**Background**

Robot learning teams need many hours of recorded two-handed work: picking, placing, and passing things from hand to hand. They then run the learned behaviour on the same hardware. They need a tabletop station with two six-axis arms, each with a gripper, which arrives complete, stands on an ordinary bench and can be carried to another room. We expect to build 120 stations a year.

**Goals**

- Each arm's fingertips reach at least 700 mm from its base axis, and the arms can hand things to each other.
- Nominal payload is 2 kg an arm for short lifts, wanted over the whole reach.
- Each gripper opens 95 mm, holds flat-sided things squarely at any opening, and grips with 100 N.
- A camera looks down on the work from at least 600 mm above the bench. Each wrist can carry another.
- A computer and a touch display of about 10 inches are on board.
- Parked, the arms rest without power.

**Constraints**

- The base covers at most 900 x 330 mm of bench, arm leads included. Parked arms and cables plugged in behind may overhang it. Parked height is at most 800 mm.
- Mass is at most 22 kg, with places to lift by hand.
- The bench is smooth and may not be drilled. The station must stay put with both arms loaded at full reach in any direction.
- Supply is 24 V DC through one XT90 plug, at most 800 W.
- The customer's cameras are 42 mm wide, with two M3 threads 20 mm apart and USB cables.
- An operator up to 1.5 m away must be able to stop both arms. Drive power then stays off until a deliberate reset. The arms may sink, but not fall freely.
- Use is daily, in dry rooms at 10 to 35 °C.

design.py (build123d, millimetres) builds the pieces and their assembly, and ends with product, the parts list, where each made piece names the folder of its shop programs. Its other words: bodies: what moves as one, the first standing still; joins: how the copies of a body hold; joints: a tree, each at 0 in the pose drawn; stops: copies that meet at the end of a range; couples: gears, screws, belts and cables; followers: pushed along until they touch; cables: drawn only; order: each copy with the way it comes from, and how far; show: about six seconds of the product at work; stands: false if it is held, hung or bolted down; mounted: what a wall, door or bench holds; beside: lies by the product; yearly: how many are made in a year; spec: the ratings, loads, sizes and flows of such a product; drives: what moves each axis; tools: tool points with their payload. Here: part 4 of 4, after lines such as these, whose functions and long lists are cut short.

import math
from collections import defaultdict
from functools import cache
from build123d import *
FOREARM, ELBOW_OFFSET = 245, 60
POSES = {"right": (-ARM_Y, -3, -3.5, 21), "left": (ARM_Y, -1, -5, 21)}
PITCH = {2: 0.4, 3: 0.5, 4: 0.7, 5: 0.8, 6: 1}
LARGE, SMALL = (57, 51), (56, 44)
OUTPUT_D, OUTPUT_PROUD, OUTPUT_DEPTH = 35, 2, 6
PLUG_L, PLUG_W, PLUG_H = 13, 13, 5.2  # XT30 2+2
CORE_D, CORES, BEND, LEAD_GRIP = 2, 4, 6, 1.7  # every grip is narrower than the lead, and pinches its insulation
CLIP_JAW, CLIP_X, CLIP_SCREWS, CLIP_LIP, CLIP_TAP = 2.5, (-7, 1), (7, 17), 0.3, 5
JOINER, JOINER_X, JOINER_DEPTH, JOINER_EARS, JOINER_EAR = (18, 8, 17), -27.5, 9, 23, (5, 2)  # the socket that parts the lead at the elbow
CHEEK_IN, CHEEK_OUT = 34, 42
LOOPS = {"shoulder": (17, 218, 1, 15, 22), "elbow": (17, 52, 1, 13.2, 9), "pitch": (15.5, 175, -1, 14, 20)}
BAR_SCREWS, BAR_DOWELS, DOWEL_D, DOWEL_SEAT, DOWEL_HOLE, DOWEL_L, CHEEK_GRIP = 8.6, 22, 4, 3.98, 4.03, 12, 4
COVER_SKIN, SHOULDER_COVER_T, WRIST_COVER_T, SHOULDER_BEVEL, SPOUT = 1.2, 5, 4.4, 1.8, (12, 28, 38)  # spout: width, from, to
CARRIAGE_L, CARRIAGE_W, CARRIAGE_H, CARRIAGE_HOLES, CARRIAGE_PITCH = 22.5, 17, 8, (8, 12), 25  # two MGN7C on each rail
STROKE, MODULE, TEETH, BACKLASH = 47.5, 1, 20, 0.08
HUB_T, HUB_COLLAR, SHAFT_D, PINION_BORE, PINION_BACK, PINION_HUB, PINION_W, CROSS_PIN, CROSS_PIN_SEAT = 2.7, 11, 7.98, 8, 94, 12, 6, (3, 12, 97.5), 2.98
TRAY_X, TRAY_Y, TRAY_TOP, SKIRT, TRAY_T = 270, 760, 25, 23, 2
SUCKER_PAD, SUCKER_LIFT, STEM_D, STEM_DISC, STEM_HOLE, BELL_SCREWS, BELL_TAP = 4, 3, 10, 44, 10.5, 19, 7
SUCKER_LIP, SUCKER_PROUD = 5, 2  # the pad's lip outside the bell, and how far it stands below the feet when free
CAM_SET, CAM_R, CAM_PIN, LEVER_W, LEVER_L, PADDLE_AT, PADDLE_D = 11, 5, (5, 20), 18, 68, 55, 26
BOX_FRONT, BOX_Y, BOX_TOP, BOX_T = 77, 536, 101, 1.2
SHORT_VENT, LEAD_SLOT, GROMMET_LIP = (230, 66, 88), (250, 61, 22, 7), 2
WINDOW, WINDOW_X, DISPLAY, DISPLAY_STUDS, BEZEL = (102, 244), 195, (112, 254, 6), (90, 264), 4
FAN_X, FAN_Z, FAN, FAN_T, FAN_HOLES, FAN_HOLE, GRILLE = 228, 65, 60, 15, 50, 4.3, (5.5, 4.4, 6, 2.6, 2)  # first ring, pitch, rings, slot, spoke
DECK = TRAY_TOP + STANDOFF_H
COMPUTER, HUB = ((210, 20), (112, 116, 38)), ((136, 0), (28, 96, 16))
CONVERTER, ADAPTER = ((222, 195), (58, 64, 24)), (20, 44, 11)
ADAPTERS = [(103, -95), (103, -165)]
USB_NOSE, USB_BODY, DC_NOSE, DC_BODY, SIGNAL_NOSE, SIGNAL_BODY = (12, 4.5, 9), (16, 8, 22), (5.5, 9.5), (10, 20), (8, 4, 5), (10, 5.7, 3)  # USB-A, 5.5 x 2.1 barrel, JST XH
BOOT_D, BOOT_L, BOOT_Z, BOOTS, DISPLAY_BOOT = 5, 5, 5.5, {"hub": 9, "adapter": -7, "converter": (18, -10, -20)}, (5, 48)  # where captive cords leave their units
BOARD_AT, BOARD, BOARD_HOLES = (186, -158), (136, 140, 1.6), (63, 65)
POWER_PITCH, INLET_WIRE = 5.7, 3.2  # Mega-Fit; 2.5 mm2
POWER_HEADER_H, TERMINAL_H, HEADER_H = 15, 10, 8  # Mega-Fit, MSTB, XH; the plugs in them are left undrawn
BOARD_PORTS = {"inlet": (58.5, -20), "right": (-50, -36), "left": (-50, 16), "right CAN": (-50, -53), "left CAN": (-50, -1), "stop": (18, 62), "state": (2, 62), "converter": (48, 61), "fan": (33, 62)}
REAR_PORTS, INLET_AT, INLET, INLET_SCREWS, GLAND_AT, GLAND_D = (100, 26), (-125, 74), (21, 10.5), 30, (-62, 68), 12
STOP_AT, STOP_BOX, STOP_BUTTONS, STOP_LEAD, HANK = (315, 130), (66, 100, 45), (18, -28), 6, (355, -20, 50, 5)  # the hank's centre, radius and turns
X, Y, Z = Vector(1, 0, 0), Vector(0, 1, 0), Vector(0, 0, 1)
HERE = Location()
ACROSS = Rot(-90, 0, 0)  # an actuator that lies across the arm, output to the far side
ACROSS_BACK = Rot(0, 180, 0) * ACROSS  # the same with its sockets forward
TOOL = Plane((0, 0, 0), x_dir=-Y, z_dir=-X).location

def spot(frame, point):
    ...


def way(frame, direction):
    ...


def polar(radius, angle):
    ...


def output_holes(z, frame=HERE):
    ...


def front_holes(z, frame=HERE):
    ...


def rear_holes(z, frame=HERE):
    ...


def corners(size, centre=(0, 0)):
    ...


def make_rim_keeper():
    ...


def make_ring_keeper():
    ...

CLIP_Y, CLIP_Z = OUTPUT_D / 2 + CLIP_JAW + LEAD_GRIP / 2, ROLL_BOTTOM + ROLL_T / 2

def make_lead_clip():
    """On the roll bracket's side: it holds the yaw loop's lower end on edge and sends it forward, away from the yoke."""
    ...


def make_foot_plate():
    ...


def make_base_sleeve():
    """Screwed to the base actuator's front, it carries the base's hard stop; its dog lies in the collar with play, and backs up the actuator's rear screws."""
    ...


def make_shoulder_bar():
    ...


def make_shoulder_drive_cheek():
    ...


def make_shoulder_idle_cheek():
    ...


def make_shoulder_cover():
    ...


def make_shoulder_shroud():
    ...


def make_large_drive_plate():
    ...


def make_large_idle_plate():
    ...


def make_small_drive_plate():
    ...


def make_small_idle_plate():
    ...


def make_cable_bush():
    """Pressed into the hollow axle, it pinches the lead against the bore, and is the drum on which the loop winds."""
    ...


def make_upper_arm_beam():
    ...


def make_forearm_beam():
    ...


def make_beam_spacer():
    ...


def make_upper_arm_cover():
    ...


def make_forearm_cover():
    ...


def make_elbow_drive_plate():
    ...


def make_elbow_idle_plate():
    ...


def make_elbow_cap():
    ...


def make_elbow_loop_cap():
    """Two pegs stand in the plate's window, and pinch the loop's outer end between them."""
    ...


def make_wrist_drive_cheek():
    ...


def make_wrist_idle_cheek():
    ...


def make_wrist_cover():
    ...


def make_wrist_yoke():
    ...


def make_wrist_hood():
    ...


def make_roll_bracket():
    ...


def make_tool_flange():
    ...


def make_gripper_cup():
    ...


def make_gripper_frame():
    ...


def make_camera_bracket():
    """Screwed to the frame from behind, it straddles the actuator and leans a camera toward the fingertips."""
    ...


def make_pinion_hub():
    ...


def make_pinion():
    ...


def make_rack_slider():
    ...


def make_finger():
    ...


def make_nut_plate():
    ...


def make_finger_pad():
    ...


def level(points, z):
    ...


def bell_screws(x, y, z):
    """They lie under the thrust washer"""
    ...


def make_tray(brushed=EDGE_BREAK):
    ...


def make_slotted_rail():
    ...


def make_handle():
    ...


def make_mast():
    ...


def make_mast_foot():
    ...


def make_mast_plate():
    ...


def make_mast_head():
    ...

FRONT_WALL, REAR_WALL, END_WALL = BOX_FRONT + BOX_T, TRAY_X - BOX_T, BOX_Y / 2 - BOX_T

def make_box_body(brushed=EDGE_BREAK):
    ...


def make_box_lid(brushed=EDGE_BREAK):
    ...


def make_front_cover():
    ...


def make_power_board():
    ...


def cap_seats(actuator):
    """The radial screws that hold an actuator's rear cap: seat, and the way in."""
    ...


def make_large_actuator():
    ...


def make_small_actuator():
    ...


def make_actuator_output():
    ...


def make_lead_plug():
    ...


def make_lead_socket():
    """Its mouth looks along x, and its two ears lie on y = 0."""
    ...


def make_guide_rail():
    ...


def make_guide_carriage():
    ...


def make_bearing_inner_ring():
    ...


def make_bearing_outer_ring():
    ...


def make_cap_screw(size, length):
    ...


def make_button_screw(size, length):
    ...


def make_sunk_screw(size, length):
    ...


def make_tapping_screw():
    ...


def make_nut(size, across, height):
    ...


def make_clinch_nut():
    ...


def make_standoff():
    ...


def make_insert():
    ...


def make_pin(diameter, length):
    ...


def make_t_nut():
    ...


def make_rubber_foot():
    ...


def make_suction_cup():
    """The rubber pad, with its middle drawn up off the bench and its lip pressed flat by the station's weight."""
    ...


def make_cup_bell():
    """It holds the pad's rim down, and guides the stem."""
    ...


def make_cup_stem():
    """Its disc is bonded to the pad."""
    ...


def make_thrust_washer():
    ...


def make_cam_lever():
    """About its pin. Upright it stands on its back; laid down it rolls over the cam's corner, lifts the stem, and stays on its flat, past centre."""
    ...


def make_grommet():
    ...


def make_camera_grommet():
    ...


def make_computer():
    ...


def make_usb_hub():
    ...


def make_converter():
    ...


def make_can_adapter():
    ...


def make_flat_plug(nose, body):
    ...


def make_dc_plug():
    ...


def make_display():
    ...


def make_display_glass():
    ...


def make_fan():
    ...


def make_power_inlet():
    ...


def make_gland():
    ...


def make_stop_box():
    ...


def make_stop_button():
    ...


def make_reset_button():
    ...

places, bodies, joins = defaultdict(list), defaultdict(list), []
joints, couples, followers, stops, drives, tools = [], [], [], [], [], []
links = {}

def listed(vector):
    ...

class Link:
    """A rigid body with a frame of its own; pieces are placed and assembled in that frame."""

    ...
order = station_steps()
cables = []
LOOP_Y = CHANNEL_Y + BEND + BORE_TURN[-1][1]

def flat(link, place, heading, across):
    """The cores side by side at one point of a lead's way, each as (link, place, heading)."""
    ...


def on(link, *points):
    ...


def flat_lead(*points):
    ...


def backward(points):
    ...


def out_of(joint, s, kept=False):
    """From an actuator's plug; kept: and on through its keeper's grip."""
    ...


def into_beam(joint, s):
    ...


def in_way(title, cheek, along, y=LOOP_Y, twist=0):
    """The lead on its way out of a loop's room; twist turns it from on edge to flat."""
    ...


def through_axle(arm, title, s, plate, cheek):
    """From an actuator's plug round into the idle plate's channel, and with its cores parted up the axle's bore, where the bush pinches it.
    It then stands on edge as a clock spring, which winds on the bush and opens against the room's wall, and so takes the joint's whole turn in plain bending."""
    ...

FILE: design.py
def arm_leads(arm, swing, sag, base_loop, feed):
    """swing, sag, base_loop: the free loops over yaw, roll and base, at least 150, 160 and 220 long between their grips, where the ends of their ranges need about 135, 135 and 190."""
    at, world = links[arm], Link("frame", HERE)
    fork, fore, wrist, yoke, hand, base = at["fork"], at["fore"], at["wrist"], at["yoke"], at["hand"], at["base"]
    flat_lead(*on(world, *feed), *backward(out_of(f"{arm} base", 1, True)))
    lying = CHEEK_OUT + CORE_D / 2 + 0.3
    under_cover = [in_way("shoulder", fork, *p) for p in ((17,), (33, lying, 90), (SPOUT[2], lying, 90))]
    round_base = on(base, ((22, -40, 15), (0.8, 0.55, 0.2), (-0.55, 0.8, 0)), ((47, -20, 24), (0.35, 0.9, 0.25), X))
    flat_lead(*through_axle(arm, "shoulder", 1, at["upper"].at(ACROSS), fork), *under_cover, *on(world, *base_loop), *round_base, *backward(out_of(f"{arm} base", -1, True)))
    flat_lead(*into_beam(f"{arm} shoulder", -1), *backward(into_beam(f"{arm} elbow", 1)))
    inset = LOOP_Y - 0.9
    up_elbow = [in_way("elbow", fore, along, inset) for along in (LOOPS["elbow"][3], 33)]
    up_elbow += on(fore, ((-19.5, -inset, 41), (0.1, 0, 1), Y), ((-14, -37, 53), (0.5, 0.45, 0.7), (-0.7, 0.7, 0)), ((-7, -24, 59), (0.25, 0.95, 0.15), (-0.7, 0, 0.7)), ((-6, 0, ELBOW_OFFSET), Y, Z))
    joiner = links[f"{arm} joiner"]
    flat_lead(*through_axle(arm, "elbow", -1, at["upper_end"].at(ACROSS_BACK), fore), *up_elbow, flat(joiner, X * PLUG_L, -X, Y))
    flat_lead(flat(joiner, X * (JOINER_DEPTH - JOINER[0]), -X, Y), *on(fore, ((-80, 4, ELBOW_OFFSET), -X, Z), ((-130, 0, ELBOW_OFFSET), -X, Y + Z)), *backward(into_beam(f"{arm} pitch", -1)))
    over_wrist = [in_way("pitch", wrist, 17), *on(wrist, ((-17, -40.5, 28), (-0.5, 0.1, 0.85), Y), ((-27, -36, 41), (-0.45, 0.55, 0.7), (0, 0.8, -0.6)), ((-29.5, -20, 52), (0, 0.93, 0.35), Z))]
    over_wrist += on(yoke, ((41.5, 16, 56), (-0.1, 1, 0.05), Z), ((28, 43, 58), (-0.75, 0.65, 0.1), (0.3, 0.3, 0.9)), ((10, 52, 69), (-0.4, 0.1, 0.9), X))
    flat_lead(*through_axle(arm, "pitch", 1, at["fore_end"].at(ACROSS), wrist), *over_wrist, *backward(out_of(f"{arm} yaw", 1, True)))
    # from its clip the lead lies close down the roll actuator's far side, and so stays inside the yoke at every yaw
    down_roll = on(hand, *[((x, CLIP_Y, CLIP_Z), X, Z) for x in CLIP_X], ((9, 22, 28), (0.7, 0.25, -0.65), (0.7, 0, 0.7)), ((11.5, 26.5, 14), (-0.15, 0.4, -0.9), X), ((5, 29.4, -3), (-0.35, 0, -0.9), X),
                   ((-3, 25, -28), (-0.15, -0.3, -0.95), X), ((-2, 16, -44), (0.45, -0.65, -0.6), (0.7, 0.7, 0)), ((5.5, 9, -46), (0.8, -0.45, 0.4), (0.45, 0.9, 0)))
    flat_lead(*out_of(f"{arm} yaw", -1, True), *on(yoke, *swing[:-1]), flat(hand, *swing[-1]), *down_roll, *backward(out_of(f"{arm} roll", -1, True)))
    flat_lead(*out_of(f"{arm} roll", 1, True), *on(hand, *sag[:-2]), *on(at["gripper"].at(TOOL.inverse()), *sag[-2:]), *backward(out_of(f"{arm} grip", 1, True)))


def port(title, height=POWER_HEADER_H):
    return Vector(BOARD_AT[0] + BOARD_PORTS[title][0], BOARD_AT[1] + BOARD_PORTS[title][1], DECK + BOARD[2] + height)


def wire(diameter, finish, *points):
    cables.append({"d": diameter, "finish": finish, "through": [["frame", listed(Vector(at)), listed(Vector(heading).normalized())] for at, heading in points]})


def plugged(piece, copy, length):
    """Where a cord leaves its plug, and which way."""
    place = places[piece][copy - 1]
    return spot(place, Z * length), way(place, Z)


def ending(at, heading):
    return at, -heading


def boot(unit, x, s):
    return Vector(unit[0][0] + x, unit[0][1] + s * (unit[1][1] / 2 + BOOT_L), DECK + BOOT_Z), Y * s


def to_slot(s):
    y, z = s * LEAD_SLOT[0], LEAD_SLOT[1]
    return [((FRONT_WALL + 5, y, z), -X, Z), ((FRONT_WALL - 2, y, z), -X, Z)]


arm_leads("right",
          [((-1, 60, 81), (0.3, 1, -0.1), X), ((-6, 77, 48), (-0.55, -0.15, -0.8), X), ((-33, 45, 34), (-0.4, -0.9, -0.05), (0.8, -0.3, 0.5)), ((-24, 22, 33), (0.9, -0.4, -0.1), Z)],
          [((8, -14, -50), (-0.4, -0.6, -0.7), (0, 0.8, -0.6)), ((-8, -16, -55), (-0.9, 0.4, -0.15), (0.4, 0.9, 0)), ((-30, 16, -60), (-0.6, 0.8, -0.05), (0.8, 0.6, 0)),
           ((-60, 30, -58), (-0.9, -0.4, 0), (-0.4, 0.9, 0)), ((-64, 4, -55), (0.45, -0.8, 0.35), (0.85, 0.5, 0))],
          [((35, -362, 75), (0.3, -0.4, -0.85), X), ((45, -387, 42), (0.25, -0.65, -0.7), X), ((50, -408, 21), (0.05, -0.6, -0.8), X), ((49, -408, 10), (-0.1, 0.85, -0.5), X), ((47, -398, 12), (-0.15, 0.7, 0.7), X),
           ((40, -381, 28), (-0.3, 0.85, 0.4), X)],
          [(port("right"), Z, X), (port("right", 36) - Y * 14, (-0.1, -1, 0), X), ((120, -238, 63), (-0.65, -0.75, -0.1), (0.4, -0.35, 0.85)), *to_slot(-1), ((66, -236, 59), Y, Z), ((66, -196, 52), (0, 1, -0.2), Z),
           ((54, -183, 48), (-1, 0, -0.2), Z), ((41, -200, 44), (0, -1, -0.1), Z), ((44, -240, 44), (0.2, -1, 0.05), Z), ((70, -272, 47), (0.8, -0.6, 0), Z), ((93, -285, 50), (0.3, -1, 0.1), (0.7, 0.2, 0.7))])

arm_leads("left",
          [((-2, 58, 80), (0.3, 1, -0.1), X), ((4, 84, 56), (0.05, 0.05, -1), X), ((-5, 61, 34), (-0.6, -0.8, -0.1), X), ((-21, 27, 31), (0.55, -0.8, 0), Z)],
          [((8, -14, -50), (-0.4, -0.6, -0.7), (0, 0.8, -0.6)), ((-8, -16, -59), (-0.9, 0.4, -0.4), (0.4, 0.9, 0)), ((-32, 14, -76), (-0.6, 0.8, -0.05), (0.8, 0.6, 0)),
           ((-56, 28, -64), (-0.8, -0.4, 0.45), (-0.4, 0.9, 0)), ((-64, 4, -55), (0.45, -0.8, 0.35), (0.85, 0.5, 0))],
          [((34, 245, 76), (0.35, -0.45, -0.8), X), ((47, 224, 47), (0.4, -0.6, -0.65), X), ((56, 207, 34), (0, 0.1, -1), X), ((50, 222, 28), (-0.3, 1, 0.05), X), ((45, 246, 34), (0.1, 0.9, 0.35), X)],
          [(port("left"), Z, X), (port("left", 44) + Vector(-2, 22, 0), (-0.1, 1, 0), X), ((125, -40, 77), Y, X), ((122, 190, 72), (0, 1, -0.1), X), ((108, 241, 62), (-0.75, 0.65, 0), (0.2, 0.25, 0.95)), *to_slot(1),
           ((65, 263, 63), Y, Z), ((78, 282, 66), (0.8, 0.6, 0), Z), ((95, 300, 60), (0.1, 1, -0.3), (0.6, 0.2, 0.8))])
for s, colour in ((1, "red rubber"), (-1, "black rubber")):
    for k in (-1, 0, 1):
        z = INLET_AT[1] + k * INLET_WIRE
        wire(INLET_WIRE, colour, ((REAR_WALL - BOX_T - 14, INLET_AT[0] + s * 5.5, z), -X), ((233 - s * 5, -146, z), -Y), (port("inlet") - Vector(s / 2, k, 0) * POWER_PITCH, -Z))
    wire(1.3, colour, ((FAN_X - s, FAN_T + BOX_T - END_WALL, FAN_Z), Y), ((216 - s, -200, 78), Y), ((216 - s, -120, 70), (0, 1, -0.3)), (port("fan", HEADER_H) - X * (s * 1.25), -Z))
from_board, to_computer, to_hub = (boot(CONVERTER, x, -1) for x in BOOTS["converter"])
wire(4, "black rubber", (port("converter", TERMINAL_H), Z), ((236, -72, 76), Y), ((240, 90, 76), Y), ending(*from_board))
wire(3.5, "black rubber", to_computer, ending(*plugged("DC plug", 1, DC_BODY[1])))
wire(3.5, "black rubber", to_hub, ((184, 138, 37), -X), ((150, 138, 38), -X), ((127, 112, 39), -Y), ending(*plugged("DC plug", 2, DC_BODY[1])))
wire(3.5, "black rubber", boot(HUB, BOOTS["hub"], 1), ((145, 100, 44), Y), ((165, 120, 48), X), ending(*plugged("USB plug", 3, USB_BODY[2])))
wire(2.5, "black rubber", (port("state", HEADER_H), Z), ((190, -84, 53), Y), ending(*plugged("Signal plug", 3, SIGNAL_BODY[2])))
# the display's cable lies in a loop, so that the lid can be lifted and stood behind the box
wire(3, "black rubber", plugged("USB plug", 4, USB_BODY[2]), ((226, 150, 76), Y), ((228, 210, 77), Y), ((214, 224, 77), -X), ((200, 210, 77), -Y), ((200, 60, 77), -Y),
     ((WINDOW_X + DISPLAY_BOOT[0], DISPLAY_BOOT[1], BOX_TOP - BOX_T - DISPLAY[2] - BOOT_L), Z))
for k, (arm, at) in enumerate(zip(("left", "right"), ADAPTERS)):
    start, socket_at, header = plugged("USB plug", k + 1, USB_BODY[2]), plugged("Signal plug", k + 1, SIGNAL_BODY[2]), port(f"{arm} CAN", HEADER_H)
    along = {"left": [(89, -47)], "right": [(85, -33), (85, -110)]}[arm]
    wire(3, "black rubber", start, *[(p, -Y) for p in level(along, 39)], ending(*boot((at, ADAPTER), BOOTS["adapter"], 1)))
    wire(2.5, "black rubber", socket_at, ((socket_at[0] + header) / 2 + Z * 22, header - socket_at[0]), (header, -Z))
# the stop station's 2 m lead, wound into a hank
hank = [((HANK[0] + x, HANK[1] + y, STOP_LEAD * (0.5 + (HANK[3] * 360 - a) / 350)), (*polar(1, a + 90), 0)) for a in range(-90, HANK[3] * 360 + 1, 90) for x, y in [polar(HANK[2], a)]]
wire(STOP_LEAD, "black rubber", (port("stop", HEADER_H), Z), ((222, -70, 66), (0.85, 0.5, 0.2)), ((REAR_WALL - 12, *GLAND_AT), X), ((REAR_WALL + 24, *GLAND_AT), X), *hank,
     ((360, 28, STOP_LEAD / 2), -X), ((STOP_AT[0], STOP_AT[1] - STOP_BOX[1] / 2 - 12, 12), Y))

if __name__ == "__main__":
    assembly = Compound(children=[
        *[place * make_tray() for place in places["Tray"]],  # Tray
        *[place * make_clinch_nut() for place in places["Clinch nut"]],  # Clinch nut
        *[place * make_slotted_rail() for place in places["Slotted rail"]],  # Slotted rail
        *[place * make_t_nut() for place in places["T-nut"]],  # T-nut
        *[place * make_rubber_foot() for place in places["Rubber foot"]],  # Rubber foot
        *[place * make_handle() for place in places["Handle"]],  # Handle
        *[place * make_suction_cup() for place in places["Suction cup"]],  # Suction cup
        *[place * make_cup_bell() for place in places["Cup bell"]],  # Cup bell
        *[place * make_cup_stem() for place in places["Cup stem"]],  # Cup stem
        *[place * make_pin(*CAM_PIN) for place in places["Cam pin"]],  # Cam pin
        *[place * make_thrust_washer() for place in places["Thrust washer"]],  # Thrust washer
        *[place * make_cam_lever() for place in places["Cam lever"]],  # Cam lever
        *[place * make_box_body() for place in places["Box body"]],  # Box body
        *[place * make_standoff() for place in places["Standoff"]],  # Standoff
        *[place * make_grommet() for place in places["Grommet"]],  # Grommet
        *[place * make_camera_grommet() for place in places["Camera grommet"]],  # Camera grommet
        *[place * make_power_board() for place in places["Power board"]],  # Power board
        *[place * make_computer() for place in places["Computer"]],  # Computer
        *[place * make_usb_hub() for place in places["USB hub"]],  # USB hub
        *[place * make_converter() for place in places["Converter"]],  # Converter
        *[place * make_can_adapter() for place in places["CAN adapter"]],  # CAN adapter
        *[place * make_fan() for place in places["Fan"]],  # Fan
        *[place * make_nut(3, 5.5, 2.4) for place in places["Nut"]],  # Nut
        *[place * make_power_inlet() for place in places["Power inlet"]],  # Power inlet
        *[place * make_stop_button() for place in places["Stop button"]],  # Stop button
        *[place * make_reset_button() for place in places["Reset button"]],  # Reset button
        *[place * make_stop_box() for place in places["Stop box"]],  # Stop box
        *[place * make_gland() for place in places["Cable gland"]],  # Cable gland
        *[place * make_nut(GLAND_D, 18, 6) for place in places["Gland nut"]],  # Gland nut
        *[place * make_flat_plug(USB_NOSE, USB_BODY) for place in places["USB plug"]],  # USB plug
        *[place * make_flat_plug(SIGNAL_NOSE, SIGNAL_BODY) for place in places["Signal plug"]],  # Signal plug
        *[place * make_dc_plug() for place in places["DC plug"]],  # DC plug
        *[place * make_box_lid() for place in places["Box lid"]],  # Box lid
        *[place * make_pin(3, 8) for place in places["Stud"]],  # Stud
        *[place * make_display() for place in places["Display"]],  # Display
        *[place * make_display_glass() for place in places["Display glass"]],  # Display glass
        *[place * make_front_cover() for place in places["Front cover"]],  # Front cover
        *[place * make_mast_foot() for place in places["Mast foot"]],  # Mast foot
        *[place * make_mast() for place in places["Mast"]],  # Mast
        *[place * make_mast_plate() for place in places["Mast plate"]],  # Mast plate
        *[place * make_mast_head() for place in places["Mast head"]],  # Mast head
        *[place * make_insert() for place in places["Insert M3x6"]],  # Insert M3x6
        *[place * make_foot_plate() for place in places["Foot plate"]],  # Foot plate
        *[place * make_large_actuator() for place in places["Large actuator"]],  # Large actuator
        *[place * make_actuator_output() for place in places["Large actuator output"]],  # Large actuator output
        *[place * make_base_sleeve() for place in places["Base sleeve"]],  # Base sleeve
        *[place * make_lead_plug() for place in places["Lead plug"]],  # Lead plug
        *[place * make_lead_socket() for place in places["Lead socket"]],  # Lead socket
        *[place * make_rim_keeper() for place in places["Rim keeper"]],  # Rim keeper
        *[place * make_ring_keeper() for place in places["Ring keeper"]],  # Ring keeper
        *[place * make_lead_clip() for place in places["Lead clip"]],  # Lead clip
        *[place * make_shoulder_bar() for place in places["Shoulder bar"]],  # Shoulder bar
        *[place * make_pin(DOWEL_D, DOWEL_L) for place in places["Dowel pin"]],  # Dowel pin
        *[place * make_shoulder_drive_cheek() for place in places["Shoulder drive cheek"]],  # Shoulder drive cheek
        *[place * make_large_drive_plate() for place in places["Large drive plate"]],  # Large drive plate
        *[place * make_shoulder_shroud() for place in places["Shoulder shroud"]],  # Shoulder shroud
        *[place * make_large_idle_plate() for place in places["Large idle plate"]],  # Large idle plate
        *[place * make_cable_bush() for place in places["Cable bush"]],  # Cable bush
        *[place * make_upper_arm_beam() for place in places["Upper arm beam"]],  # Upper arm beam
        *[place * make_beam_spacer() for place in places["Beam spacer"]],  # Beam spacer
        *[place * make_upper_arm_cover() for place in places["Upper arm cover"]],  # Upper arm cover
        *[place * make_shoulder_idle_cheek() for place in places["Shoulder idle cheek"]],  # Shoulder idle cheek
        *[place * make_bearing_outer_ring() for place in places["Bearing outer ring"]],  # Bearing outer ring
        *[place * make_bearing_inner_ring() for place in places["Bearing inner ring"]],  # Bearing inner ring
        *[place * make_shoulder_cover() for place in places["Shoulder cover"]],  # Shoulder cover
        *[place * make_elbow_drive_plate() for place in places["Elbow drive plate"]],  # Elbow drive plate
        *[place * make_small_drive_plate() for place in places["Small drive plate"]],  # Small drive plate
        *[place * make_small_actuator() for place in places["Small actuator"]],  # Small actuator
        *[place * make_actuator_output() for place in places["Small actuator output"]],  # Small actuator output
        *[place * make_small_idle_plate() for place in places["Small idle plate"]],  # Small idle plate
        *[place * make_forearm_beam() for place in places["Forearm beam"]],  # Forearm beam
        *[place * make_elbow_idle_plate() for place in places["Elbow idle plate"]],  # Elbow idle plate
        *[place * make_forearm_cover() for place in places["Forearm cover"]],  # Forearm cover
        *[place * make_elbow_cap() for place in places["Elbow cap"]],  # Elbow cap
        *[place * make_elbow_loop_cap() for place in places["Elbow loop cap"]],  # Elbow loop cap
        *[place * make_wrist_drive_cheek() for place in places["Wrist drive cheek"]],  # Wrist drive cheek
        *[place * make_wrist_idle_cheek() for place in places["Wrist idle cheek"]],  # Wrist idle cheek
        *[place * make_wrist_cover() for place in places["Wrist cover"]],  # Wrist cover
        *[place * make_wrist_yoke() for place in places["Wrist yoke"]],  # Wrist yoke
        *[place * make_wrist_hood() for place in places["Wrist hood"]],  # Wrist hood
        *[place * make_roll_bracket() for place in places["Roll bracket"]],  # Roll bracket
        *[place * make_tool_flange() for place in places["Tool flange"]],  # Tool flange
        *[place * make_gripper_cup() for place in places["Gripper cup"]],  # Gripper cup
        *[place * make_gripper_frame() for place in places["Gripper frame"]],  # Gripper frame
        *[place * make_camera_bracket() for place in places["Camera bracket"]],  # Camera bracket
        *[place * make_pinion_hub() for place in places["Pinion hub"]],  # Pinion hub
        *[place * make_pinion() for place in places["Pinion"]],  # Pinion
        *[place * make_pin(*CROSS_PIN[:2]) for place in places["Cross pin"]],  # Cross pin
        *[place * make_guide_rail() for place in places["Guide rail"]],  # Guide rail
        *[place * make_guide_carriage() for place in places["Guide carriage"]],  # Guide carriage
        *[place * make_rack_slider() for place in places["Rack slider"]],  # Rack slider
        *[place * make_finger() for place in places["Finger"]],  # Finger
        *[place * make_nut_plate() for place in places["Nut plate"]],  # Nut plate
        *[place * make_finger_pad() for place in places["Finger pad"]],  # Finger pad
        *[place * make_button_screw(3, 20) for place in places["Bright screw M3x20"]],  # Bright screw M3x20
        *[place * make_button_screw(3, 4) for place in places["Bright screw M3x4"]],  # Bright screw M3x4
        *[place * make_sunk_screw(3, 6) for place in places["Bright sunk screw M3x6"]],  # Bright sunk screw M3x6
        *[place * make_button_screw(3, 12) for place in places["Button screw M3x12"]],  # Button screw M3x12
        *[place * make_button_screw(3, 16) for place in places["Button screw M3x16"]],  # Button screw M3x16
        *[place * make_button_screw(3, 6) for place in places["Button screw M3x6"]],  # Button screw M3x6
        *[place * make_button_screw(3, 8) for place in places["Button screw M3x8"]],  # Button screw M3x8
        *[place * make_button_screw(5, 8) for place in places["Button screw M5x8"]],  # Button screw M5x8
        *[place * make_cap_screw(2, 6) for place in places["Cap screw M2x6"]],  # Cap screw M2x6
        *[place * make_cap_screw(3, 10) for place in places["Cap screw M3x10"]],  # Cap screw M3x10
        *[place * make_cap_screw(3, 12) for place in places["Cap screw M3x12"]],  # Cap screw M3x12
        *[place * make_cap_screw(3, 16) for place in places["Cap screw M3x16"]],  # Cap screw M3x16
        *[place * make_cap_screw(3, 6) for place in places["Cap screw M3x6"]],  # Cap screw M3x6
        *[place * make_cap_screw(3, 8) for place in places["Cap screw M3x8"]],  # Cap screw M3x8
        *[place * make_cap_screw(4, 12) for place in places["Cap screw M4x12"]],  # Cap screw M4x12
        *[place * make_cap_screw(4, 40) for place in places["Cap screw M4x40"]],  # Cap screw M4x40
        *[place * make_cap_screw(5, 12) for place in places["Cap screw M5x12"]],  # Cap screw M5x12
        *[place * make_cap_screw(5, 16) for place in places["Cap screw M5x16"]],  # Cap screw M5x16
        *[place * make_sunk_screw(2, 10) for place in places["Sunk screw M2x10"]],  # Sunk screw M2x10
        *[place * make_sunk_screw(2, 6) for place in places["Sunk screw M2x6"]],  # Sunk screw M2x6
        *[place * make_sunk_screw(3, 10) for place in places["Sunk screw M3x10"]],  # Sunk screw M3x10
        *[place * make_sunk_screw(3, 12) for place in places["Sunk screw M3x12"]],  # Sunk screw M3x12
        *[place * make_sunk_screw(3, 8) for place in places["Sunk screw M3x8"]],  # Sunk screw M3x8
        *[place * make_tapping_screw() for place in places["Tapping screw 2.2x6.5"]],  # Tapping screw 2.2x6.5
    ])


def made(piece, material, finish, **more):
    return {piece: {"folder": piece.lower().replace(" ", "_"), "material": material, "finish": finish, **more}}


def female(size, spots, into, depth):
    return [{"male": False, "d": size, "pitch": PITCH[size], "from": listed(Vector(s)), "to": listed(Vector(s) + into * depth)} for s in spots]


def servo(title, model, size, grams):
    # motor, gears, output bearing, encoders and driver lie inside the bought case, and the split of its mass is an estimate
    case = female(3, front_holes(0), -Z, 6.5) + female(3, rear_holes(-size[1]), Z, 5.5)
    case += [thread for at, into in cap_seats(size) for thread in female(3, [at], into, 5.5)]
    unit = {"bought": model, "material": "aluminium 6061-T6", "finish": BLACK}
    return {title: {**unit, "grams": grams - 40, "threads": case}, title + " output": {**unit, "grams": 40, "threads": female(3, output_holes(OUTPUT_PROUD), -Z, 6.5)}}


def bought(piece, title, finish, material, grams, **more):
    return {piece: {"bought": title, "finish": finish, "material": material, "grams": grams, **more}}


BLACK, POWDER, NYLON = "black anodised", "black paint", "black plastic"
MILLED = ["Foot plate", "Base sleeve", "Shoulder bar", "Shoulder drive cheek", "Shoulder idle cheek", "Large drive plate", "Large idle plate", "Small drive plate", "Small idle plate",
          "Elbow drive plate", "Elbow idle plate", "Wrist drive cheek", "Wrist idle cheek", "Wrist yoke", "Wrist hood", "Roll bracket", "Tool flange", "Gripper cup", "Gripper frame", "Mast foot"]
STANDARDS = {"Cap screw": "ISO4762", "Button screw": "ISO7380", "Sunk screw": "ISO10642", "Bright screw": "ISO7380", "Bright sunk screw": "ISO10642"}
SUCKER, STOP_STATION = f"lever suction cup 115 with 10 stem and a lip {SUCKER_PROUD} proud, 470 N", "control station with latching emergency stop (normally closed) and reset button, 24 V 3 A"
pieces = {}
for entry in [
    *[made(piece, "aluminium 6061-T6", BLACK) for piece in MILLED],
    *[made(piece, "aluminium 6063-T6", BLACK) for piece in ("Upper arm beam", "Forearm beam", "Mast", "Slotted rail")],
    *[made(piece, "PA12", NYLON) for piece in ("Shoulder cover", "Shoulder shroud", "Elbow cap", "Elbow loop cap", "Wrist cover", "Mast head", "Camera bracket", "Cable bush", "Rim keeper", "Ring keeper", "Lead clip")],
    *[made(piece, "ABS", "white plastic") for piece in ("Upper arm cover", "Forearm cover")],
    *[made(piece, "steel DC01", POWDER) for piece in ("Tray", "Box body", "Box lid", "Front cover", "Mast plate")],
    made("Beam spacer", "aluminium 6061-T6", "aluminium"),
    made("Nut plate", "mild steel S235", "blackened steel"),
    made("Finger", "PA6-GF30", NYLON),
    made("Handle", "mild steel S235", POWDER),
    made("Rack slider", "aluminium 7075-T6", "dark grey anodised"),
    made("Pinion", "alloy steel 42CrMo4", "blackened steel"),
    made("Pinion hub", "aluminium 7075-T6", BLACK),
    made("Finger pad", "rubber NBR", "black rubber"),
    made("Power board", "FR4", "green"),
    servo("Large actuator", "servo actuator DM-J4340, 24 V 2.5 A, 40:1 planetary gearbox, two encoders, CAN driver", LARGE, 360),
    servo("Small actuator", "servo actuator DM-J4310, 24 V 2.5 A, 10:1 planetary gearbox, two encoders, CAN driver", SMALL, 300),
    bought("Lead plug", "XT30 2+2 plug, 15 A", NYLON, "PA6", 2),
    bought("Lead socket", "XT30 2+2 socket with two ears, moulded on its lead, 15 A", NYLON, "PA6", 3),
    bought("Guide rail", "linear ball guide MGN7, 95 long, with two MGN7C carriages", "stainless steel", "stainless steel 420", 21),
    bought("Guide carriage", "linear ball guide MGN7, 95 long, with two MGN7C carriages", "stainless steel", "stainless steel 420", 10, threads=female(2, level(corners(CARRIAGE_HOLES), CARRIAGE_H), -Z, 2.8)),
    bought("T-nut", "T-nut M5 with spring ball, for slot 6", "zinc steel", "mild steel S235", 2.5, threads=female(5, [(0, 0, -0.3)], -Z, 5)),
    bought("Suction cup", SUCKER, "black rubber", "rubber NBR", 50),
    bought("Cup bell", SUCKER, NYLON, "PA6-GF30", 50, threads=female(3, bell_screws(0, 0, TRAY_TOP - TRAY_T), -Z, BELL_TAP)),
    bought("Cup stem", SUCKER, "zinc steel", "mild steel S235", 40),
    bought("Thrust washer", "washer 10.5 x 26 x 2", "stainless steel", "stainless steel 304", 7),
    bought("Cam lever", "cam lever for a 10 stem, 3 mm lift", NYLON, "PA6-GF30", 24),
    bought("Grommet", "split strain-relief grommet 22 x 7 for an 8 x 2 flat lead", "black rubber", "rubber EPDM", 1),
    bought("Camera grommet", "split strain-relief grommet for a 20 hole and a 4.5 cable", "black rubber", "rubber EPDM", 1.5),
    bought("Computer", "mini computer 12 V 36 W with flange mount and a digital input", "dark grey paint", "aluminium 6063-T6", 420),
    bought("USB hub", "self-powered USB 3 hub, five ports of 0.9 A, 12 V input", NYLON, "ABS", 45),
    bought("Converter", "DC converter 24 V to 12 V 5 A", "aluminium", "aluminium A380", 120),
    bought("CAN adapter", "USB to CAN adapter, 1 Mbit/s, 5 V", NYLON, "ABS", 15),
    bought("Display", "touch display 10.3 inch, 5 V 4 W", NYLON, "ABS", 210),
    bought("Display glass", "touch display 10.3 inch, 5 V 4 W", "#b9bcc4 plastic", "glass", 40),
    bought("Fan", "fan 60 x 15, 24 V 1.5 W", NYLON, "PBT-GF30", 32),
    bought("Power inlet", "panel socket XT90E, 24 V 45 A", "yellow plastic", "PA6", 15, threads=female(3, [(s * INLET_SCREWS / 2, 0, 0) for s in (-1, 1)], -Z, 5)),
    bought("Stop box", STOP_STATION, "yellow plastic", "PC", 110),
    bought("Stop button", STOP_STATION, "red plastic", "PC", 22),
    bought("Reset button", STOP_STATION, "blue plastic", "PC", 8),
    bought("USB plug", "USB-A plug, moulded on its cord", NYLON, "PVC", 5),
    bought("DC plug", "barrel plug 5.5 x 2.1, 12 V 5 A", NYLON, "PVC", 3),
    bought("Signal plug", "JST XH plug, three ways", "white plastic", "PA6", 0.3),
    {piece: {"bought": title} for piece, title in (("Bearing inner ring", "BEARING 6803"), ("Bearing outer ring", "BEARING 6803"), ("Dowel pin", "ISO2338 4x12"), ("Cross pin", "ISO2338 3x12"), ("Nut", "ISO4032 M3"),
                                                   ("Cam pin", "ISO2338 5x20"), ("Cable gland", "GLAND M12"), ("Gland nut", "ISO4035 M12x1.5"),
                                                   ("Clinch nut", "CLINCH M3"), ("Standoff", "STANDOFF M3x6"), ("Insert M3x6", "INSERT M3x6"), ("Rubber foot", "FOOT 20x3"))},
    {"Tapping screw 2.2x6.5": {"bought": "TAPPING 2.2x6.5", "finish": "zinc steel"}},
    {"Stud": {"bought": "STUD M3x8", "finish": "blackened steel"}},
    {piece: {"bought": f"{STANDARDS[kind]} {size}", "finish": "stainless steel" if "Bright" in kind else "blackened steel"} for piece in places for kind, _, size in [piece.rpartition(" ")] if kind in STANDARDS},
]:
    pieces.update(entry)


def both(**moves):
    """One move of the two arms, as mirror images."""
    return {f"{arm} {joint}": -value if arm == "left" and joint in ("base", "yaw", "roll") else value for arm in POSES for joint, value in moves.items()}


product = {
    "name": "Dual-arm tabletop manipulation station",
    "yearly": 120,
    "pieces": pieces,
    "bodies": dict(bodies),
    "joins": joins,
    "joints": joints,
    "stops": stops,
    "couples": couples,
    "followers": followers,
    "drives": drives,
    "tools": tools,
    "cables": cables,
    "order": order,
    # folded, it stands on four feet at its corners, and its weight presses the lips of the two suction cups flat;
    # with their levers laid down they hold it when the arms reach out
    "stands": False,
    "mounted": ["Suction cup-1", "Suction cup-2"],
    # the stop station is set down within the operator's reach; it is drawn stowed behind the box
    "beside": ["Stop box-1"],
    "show": [
        {"move": both(shoulder=60, elbow=60, grip=145), "seconds": 1},
        {"move": both(base=-15, shoulder=110, elbow=68, pitch=-40), "seconds": 1.2},
        {"move": both(grip=-65), "seconds": 0.5},
        {"move": both(base=-20, shoulder=70, elbow=70, pitch=0, yaw=-65, roll=90), "seconds": 1.3},
        {"move": both(grip=130), "seconds": 0.5},
        {"move": both(base=0, shoulder=0, elbow=0, yaw=0, roll=0, grip=0), "seconds": 1.5},
    ],
    "spec": {"grams": 18000, "volts": 24, "watts": 800,
             "work": [{"drive": f"{arm} grip", "by": "motor", "out": f"{arm} near finger", "travel": STROKE, "newtons": 100, "rated": 3000} for arm in POSES]},
}
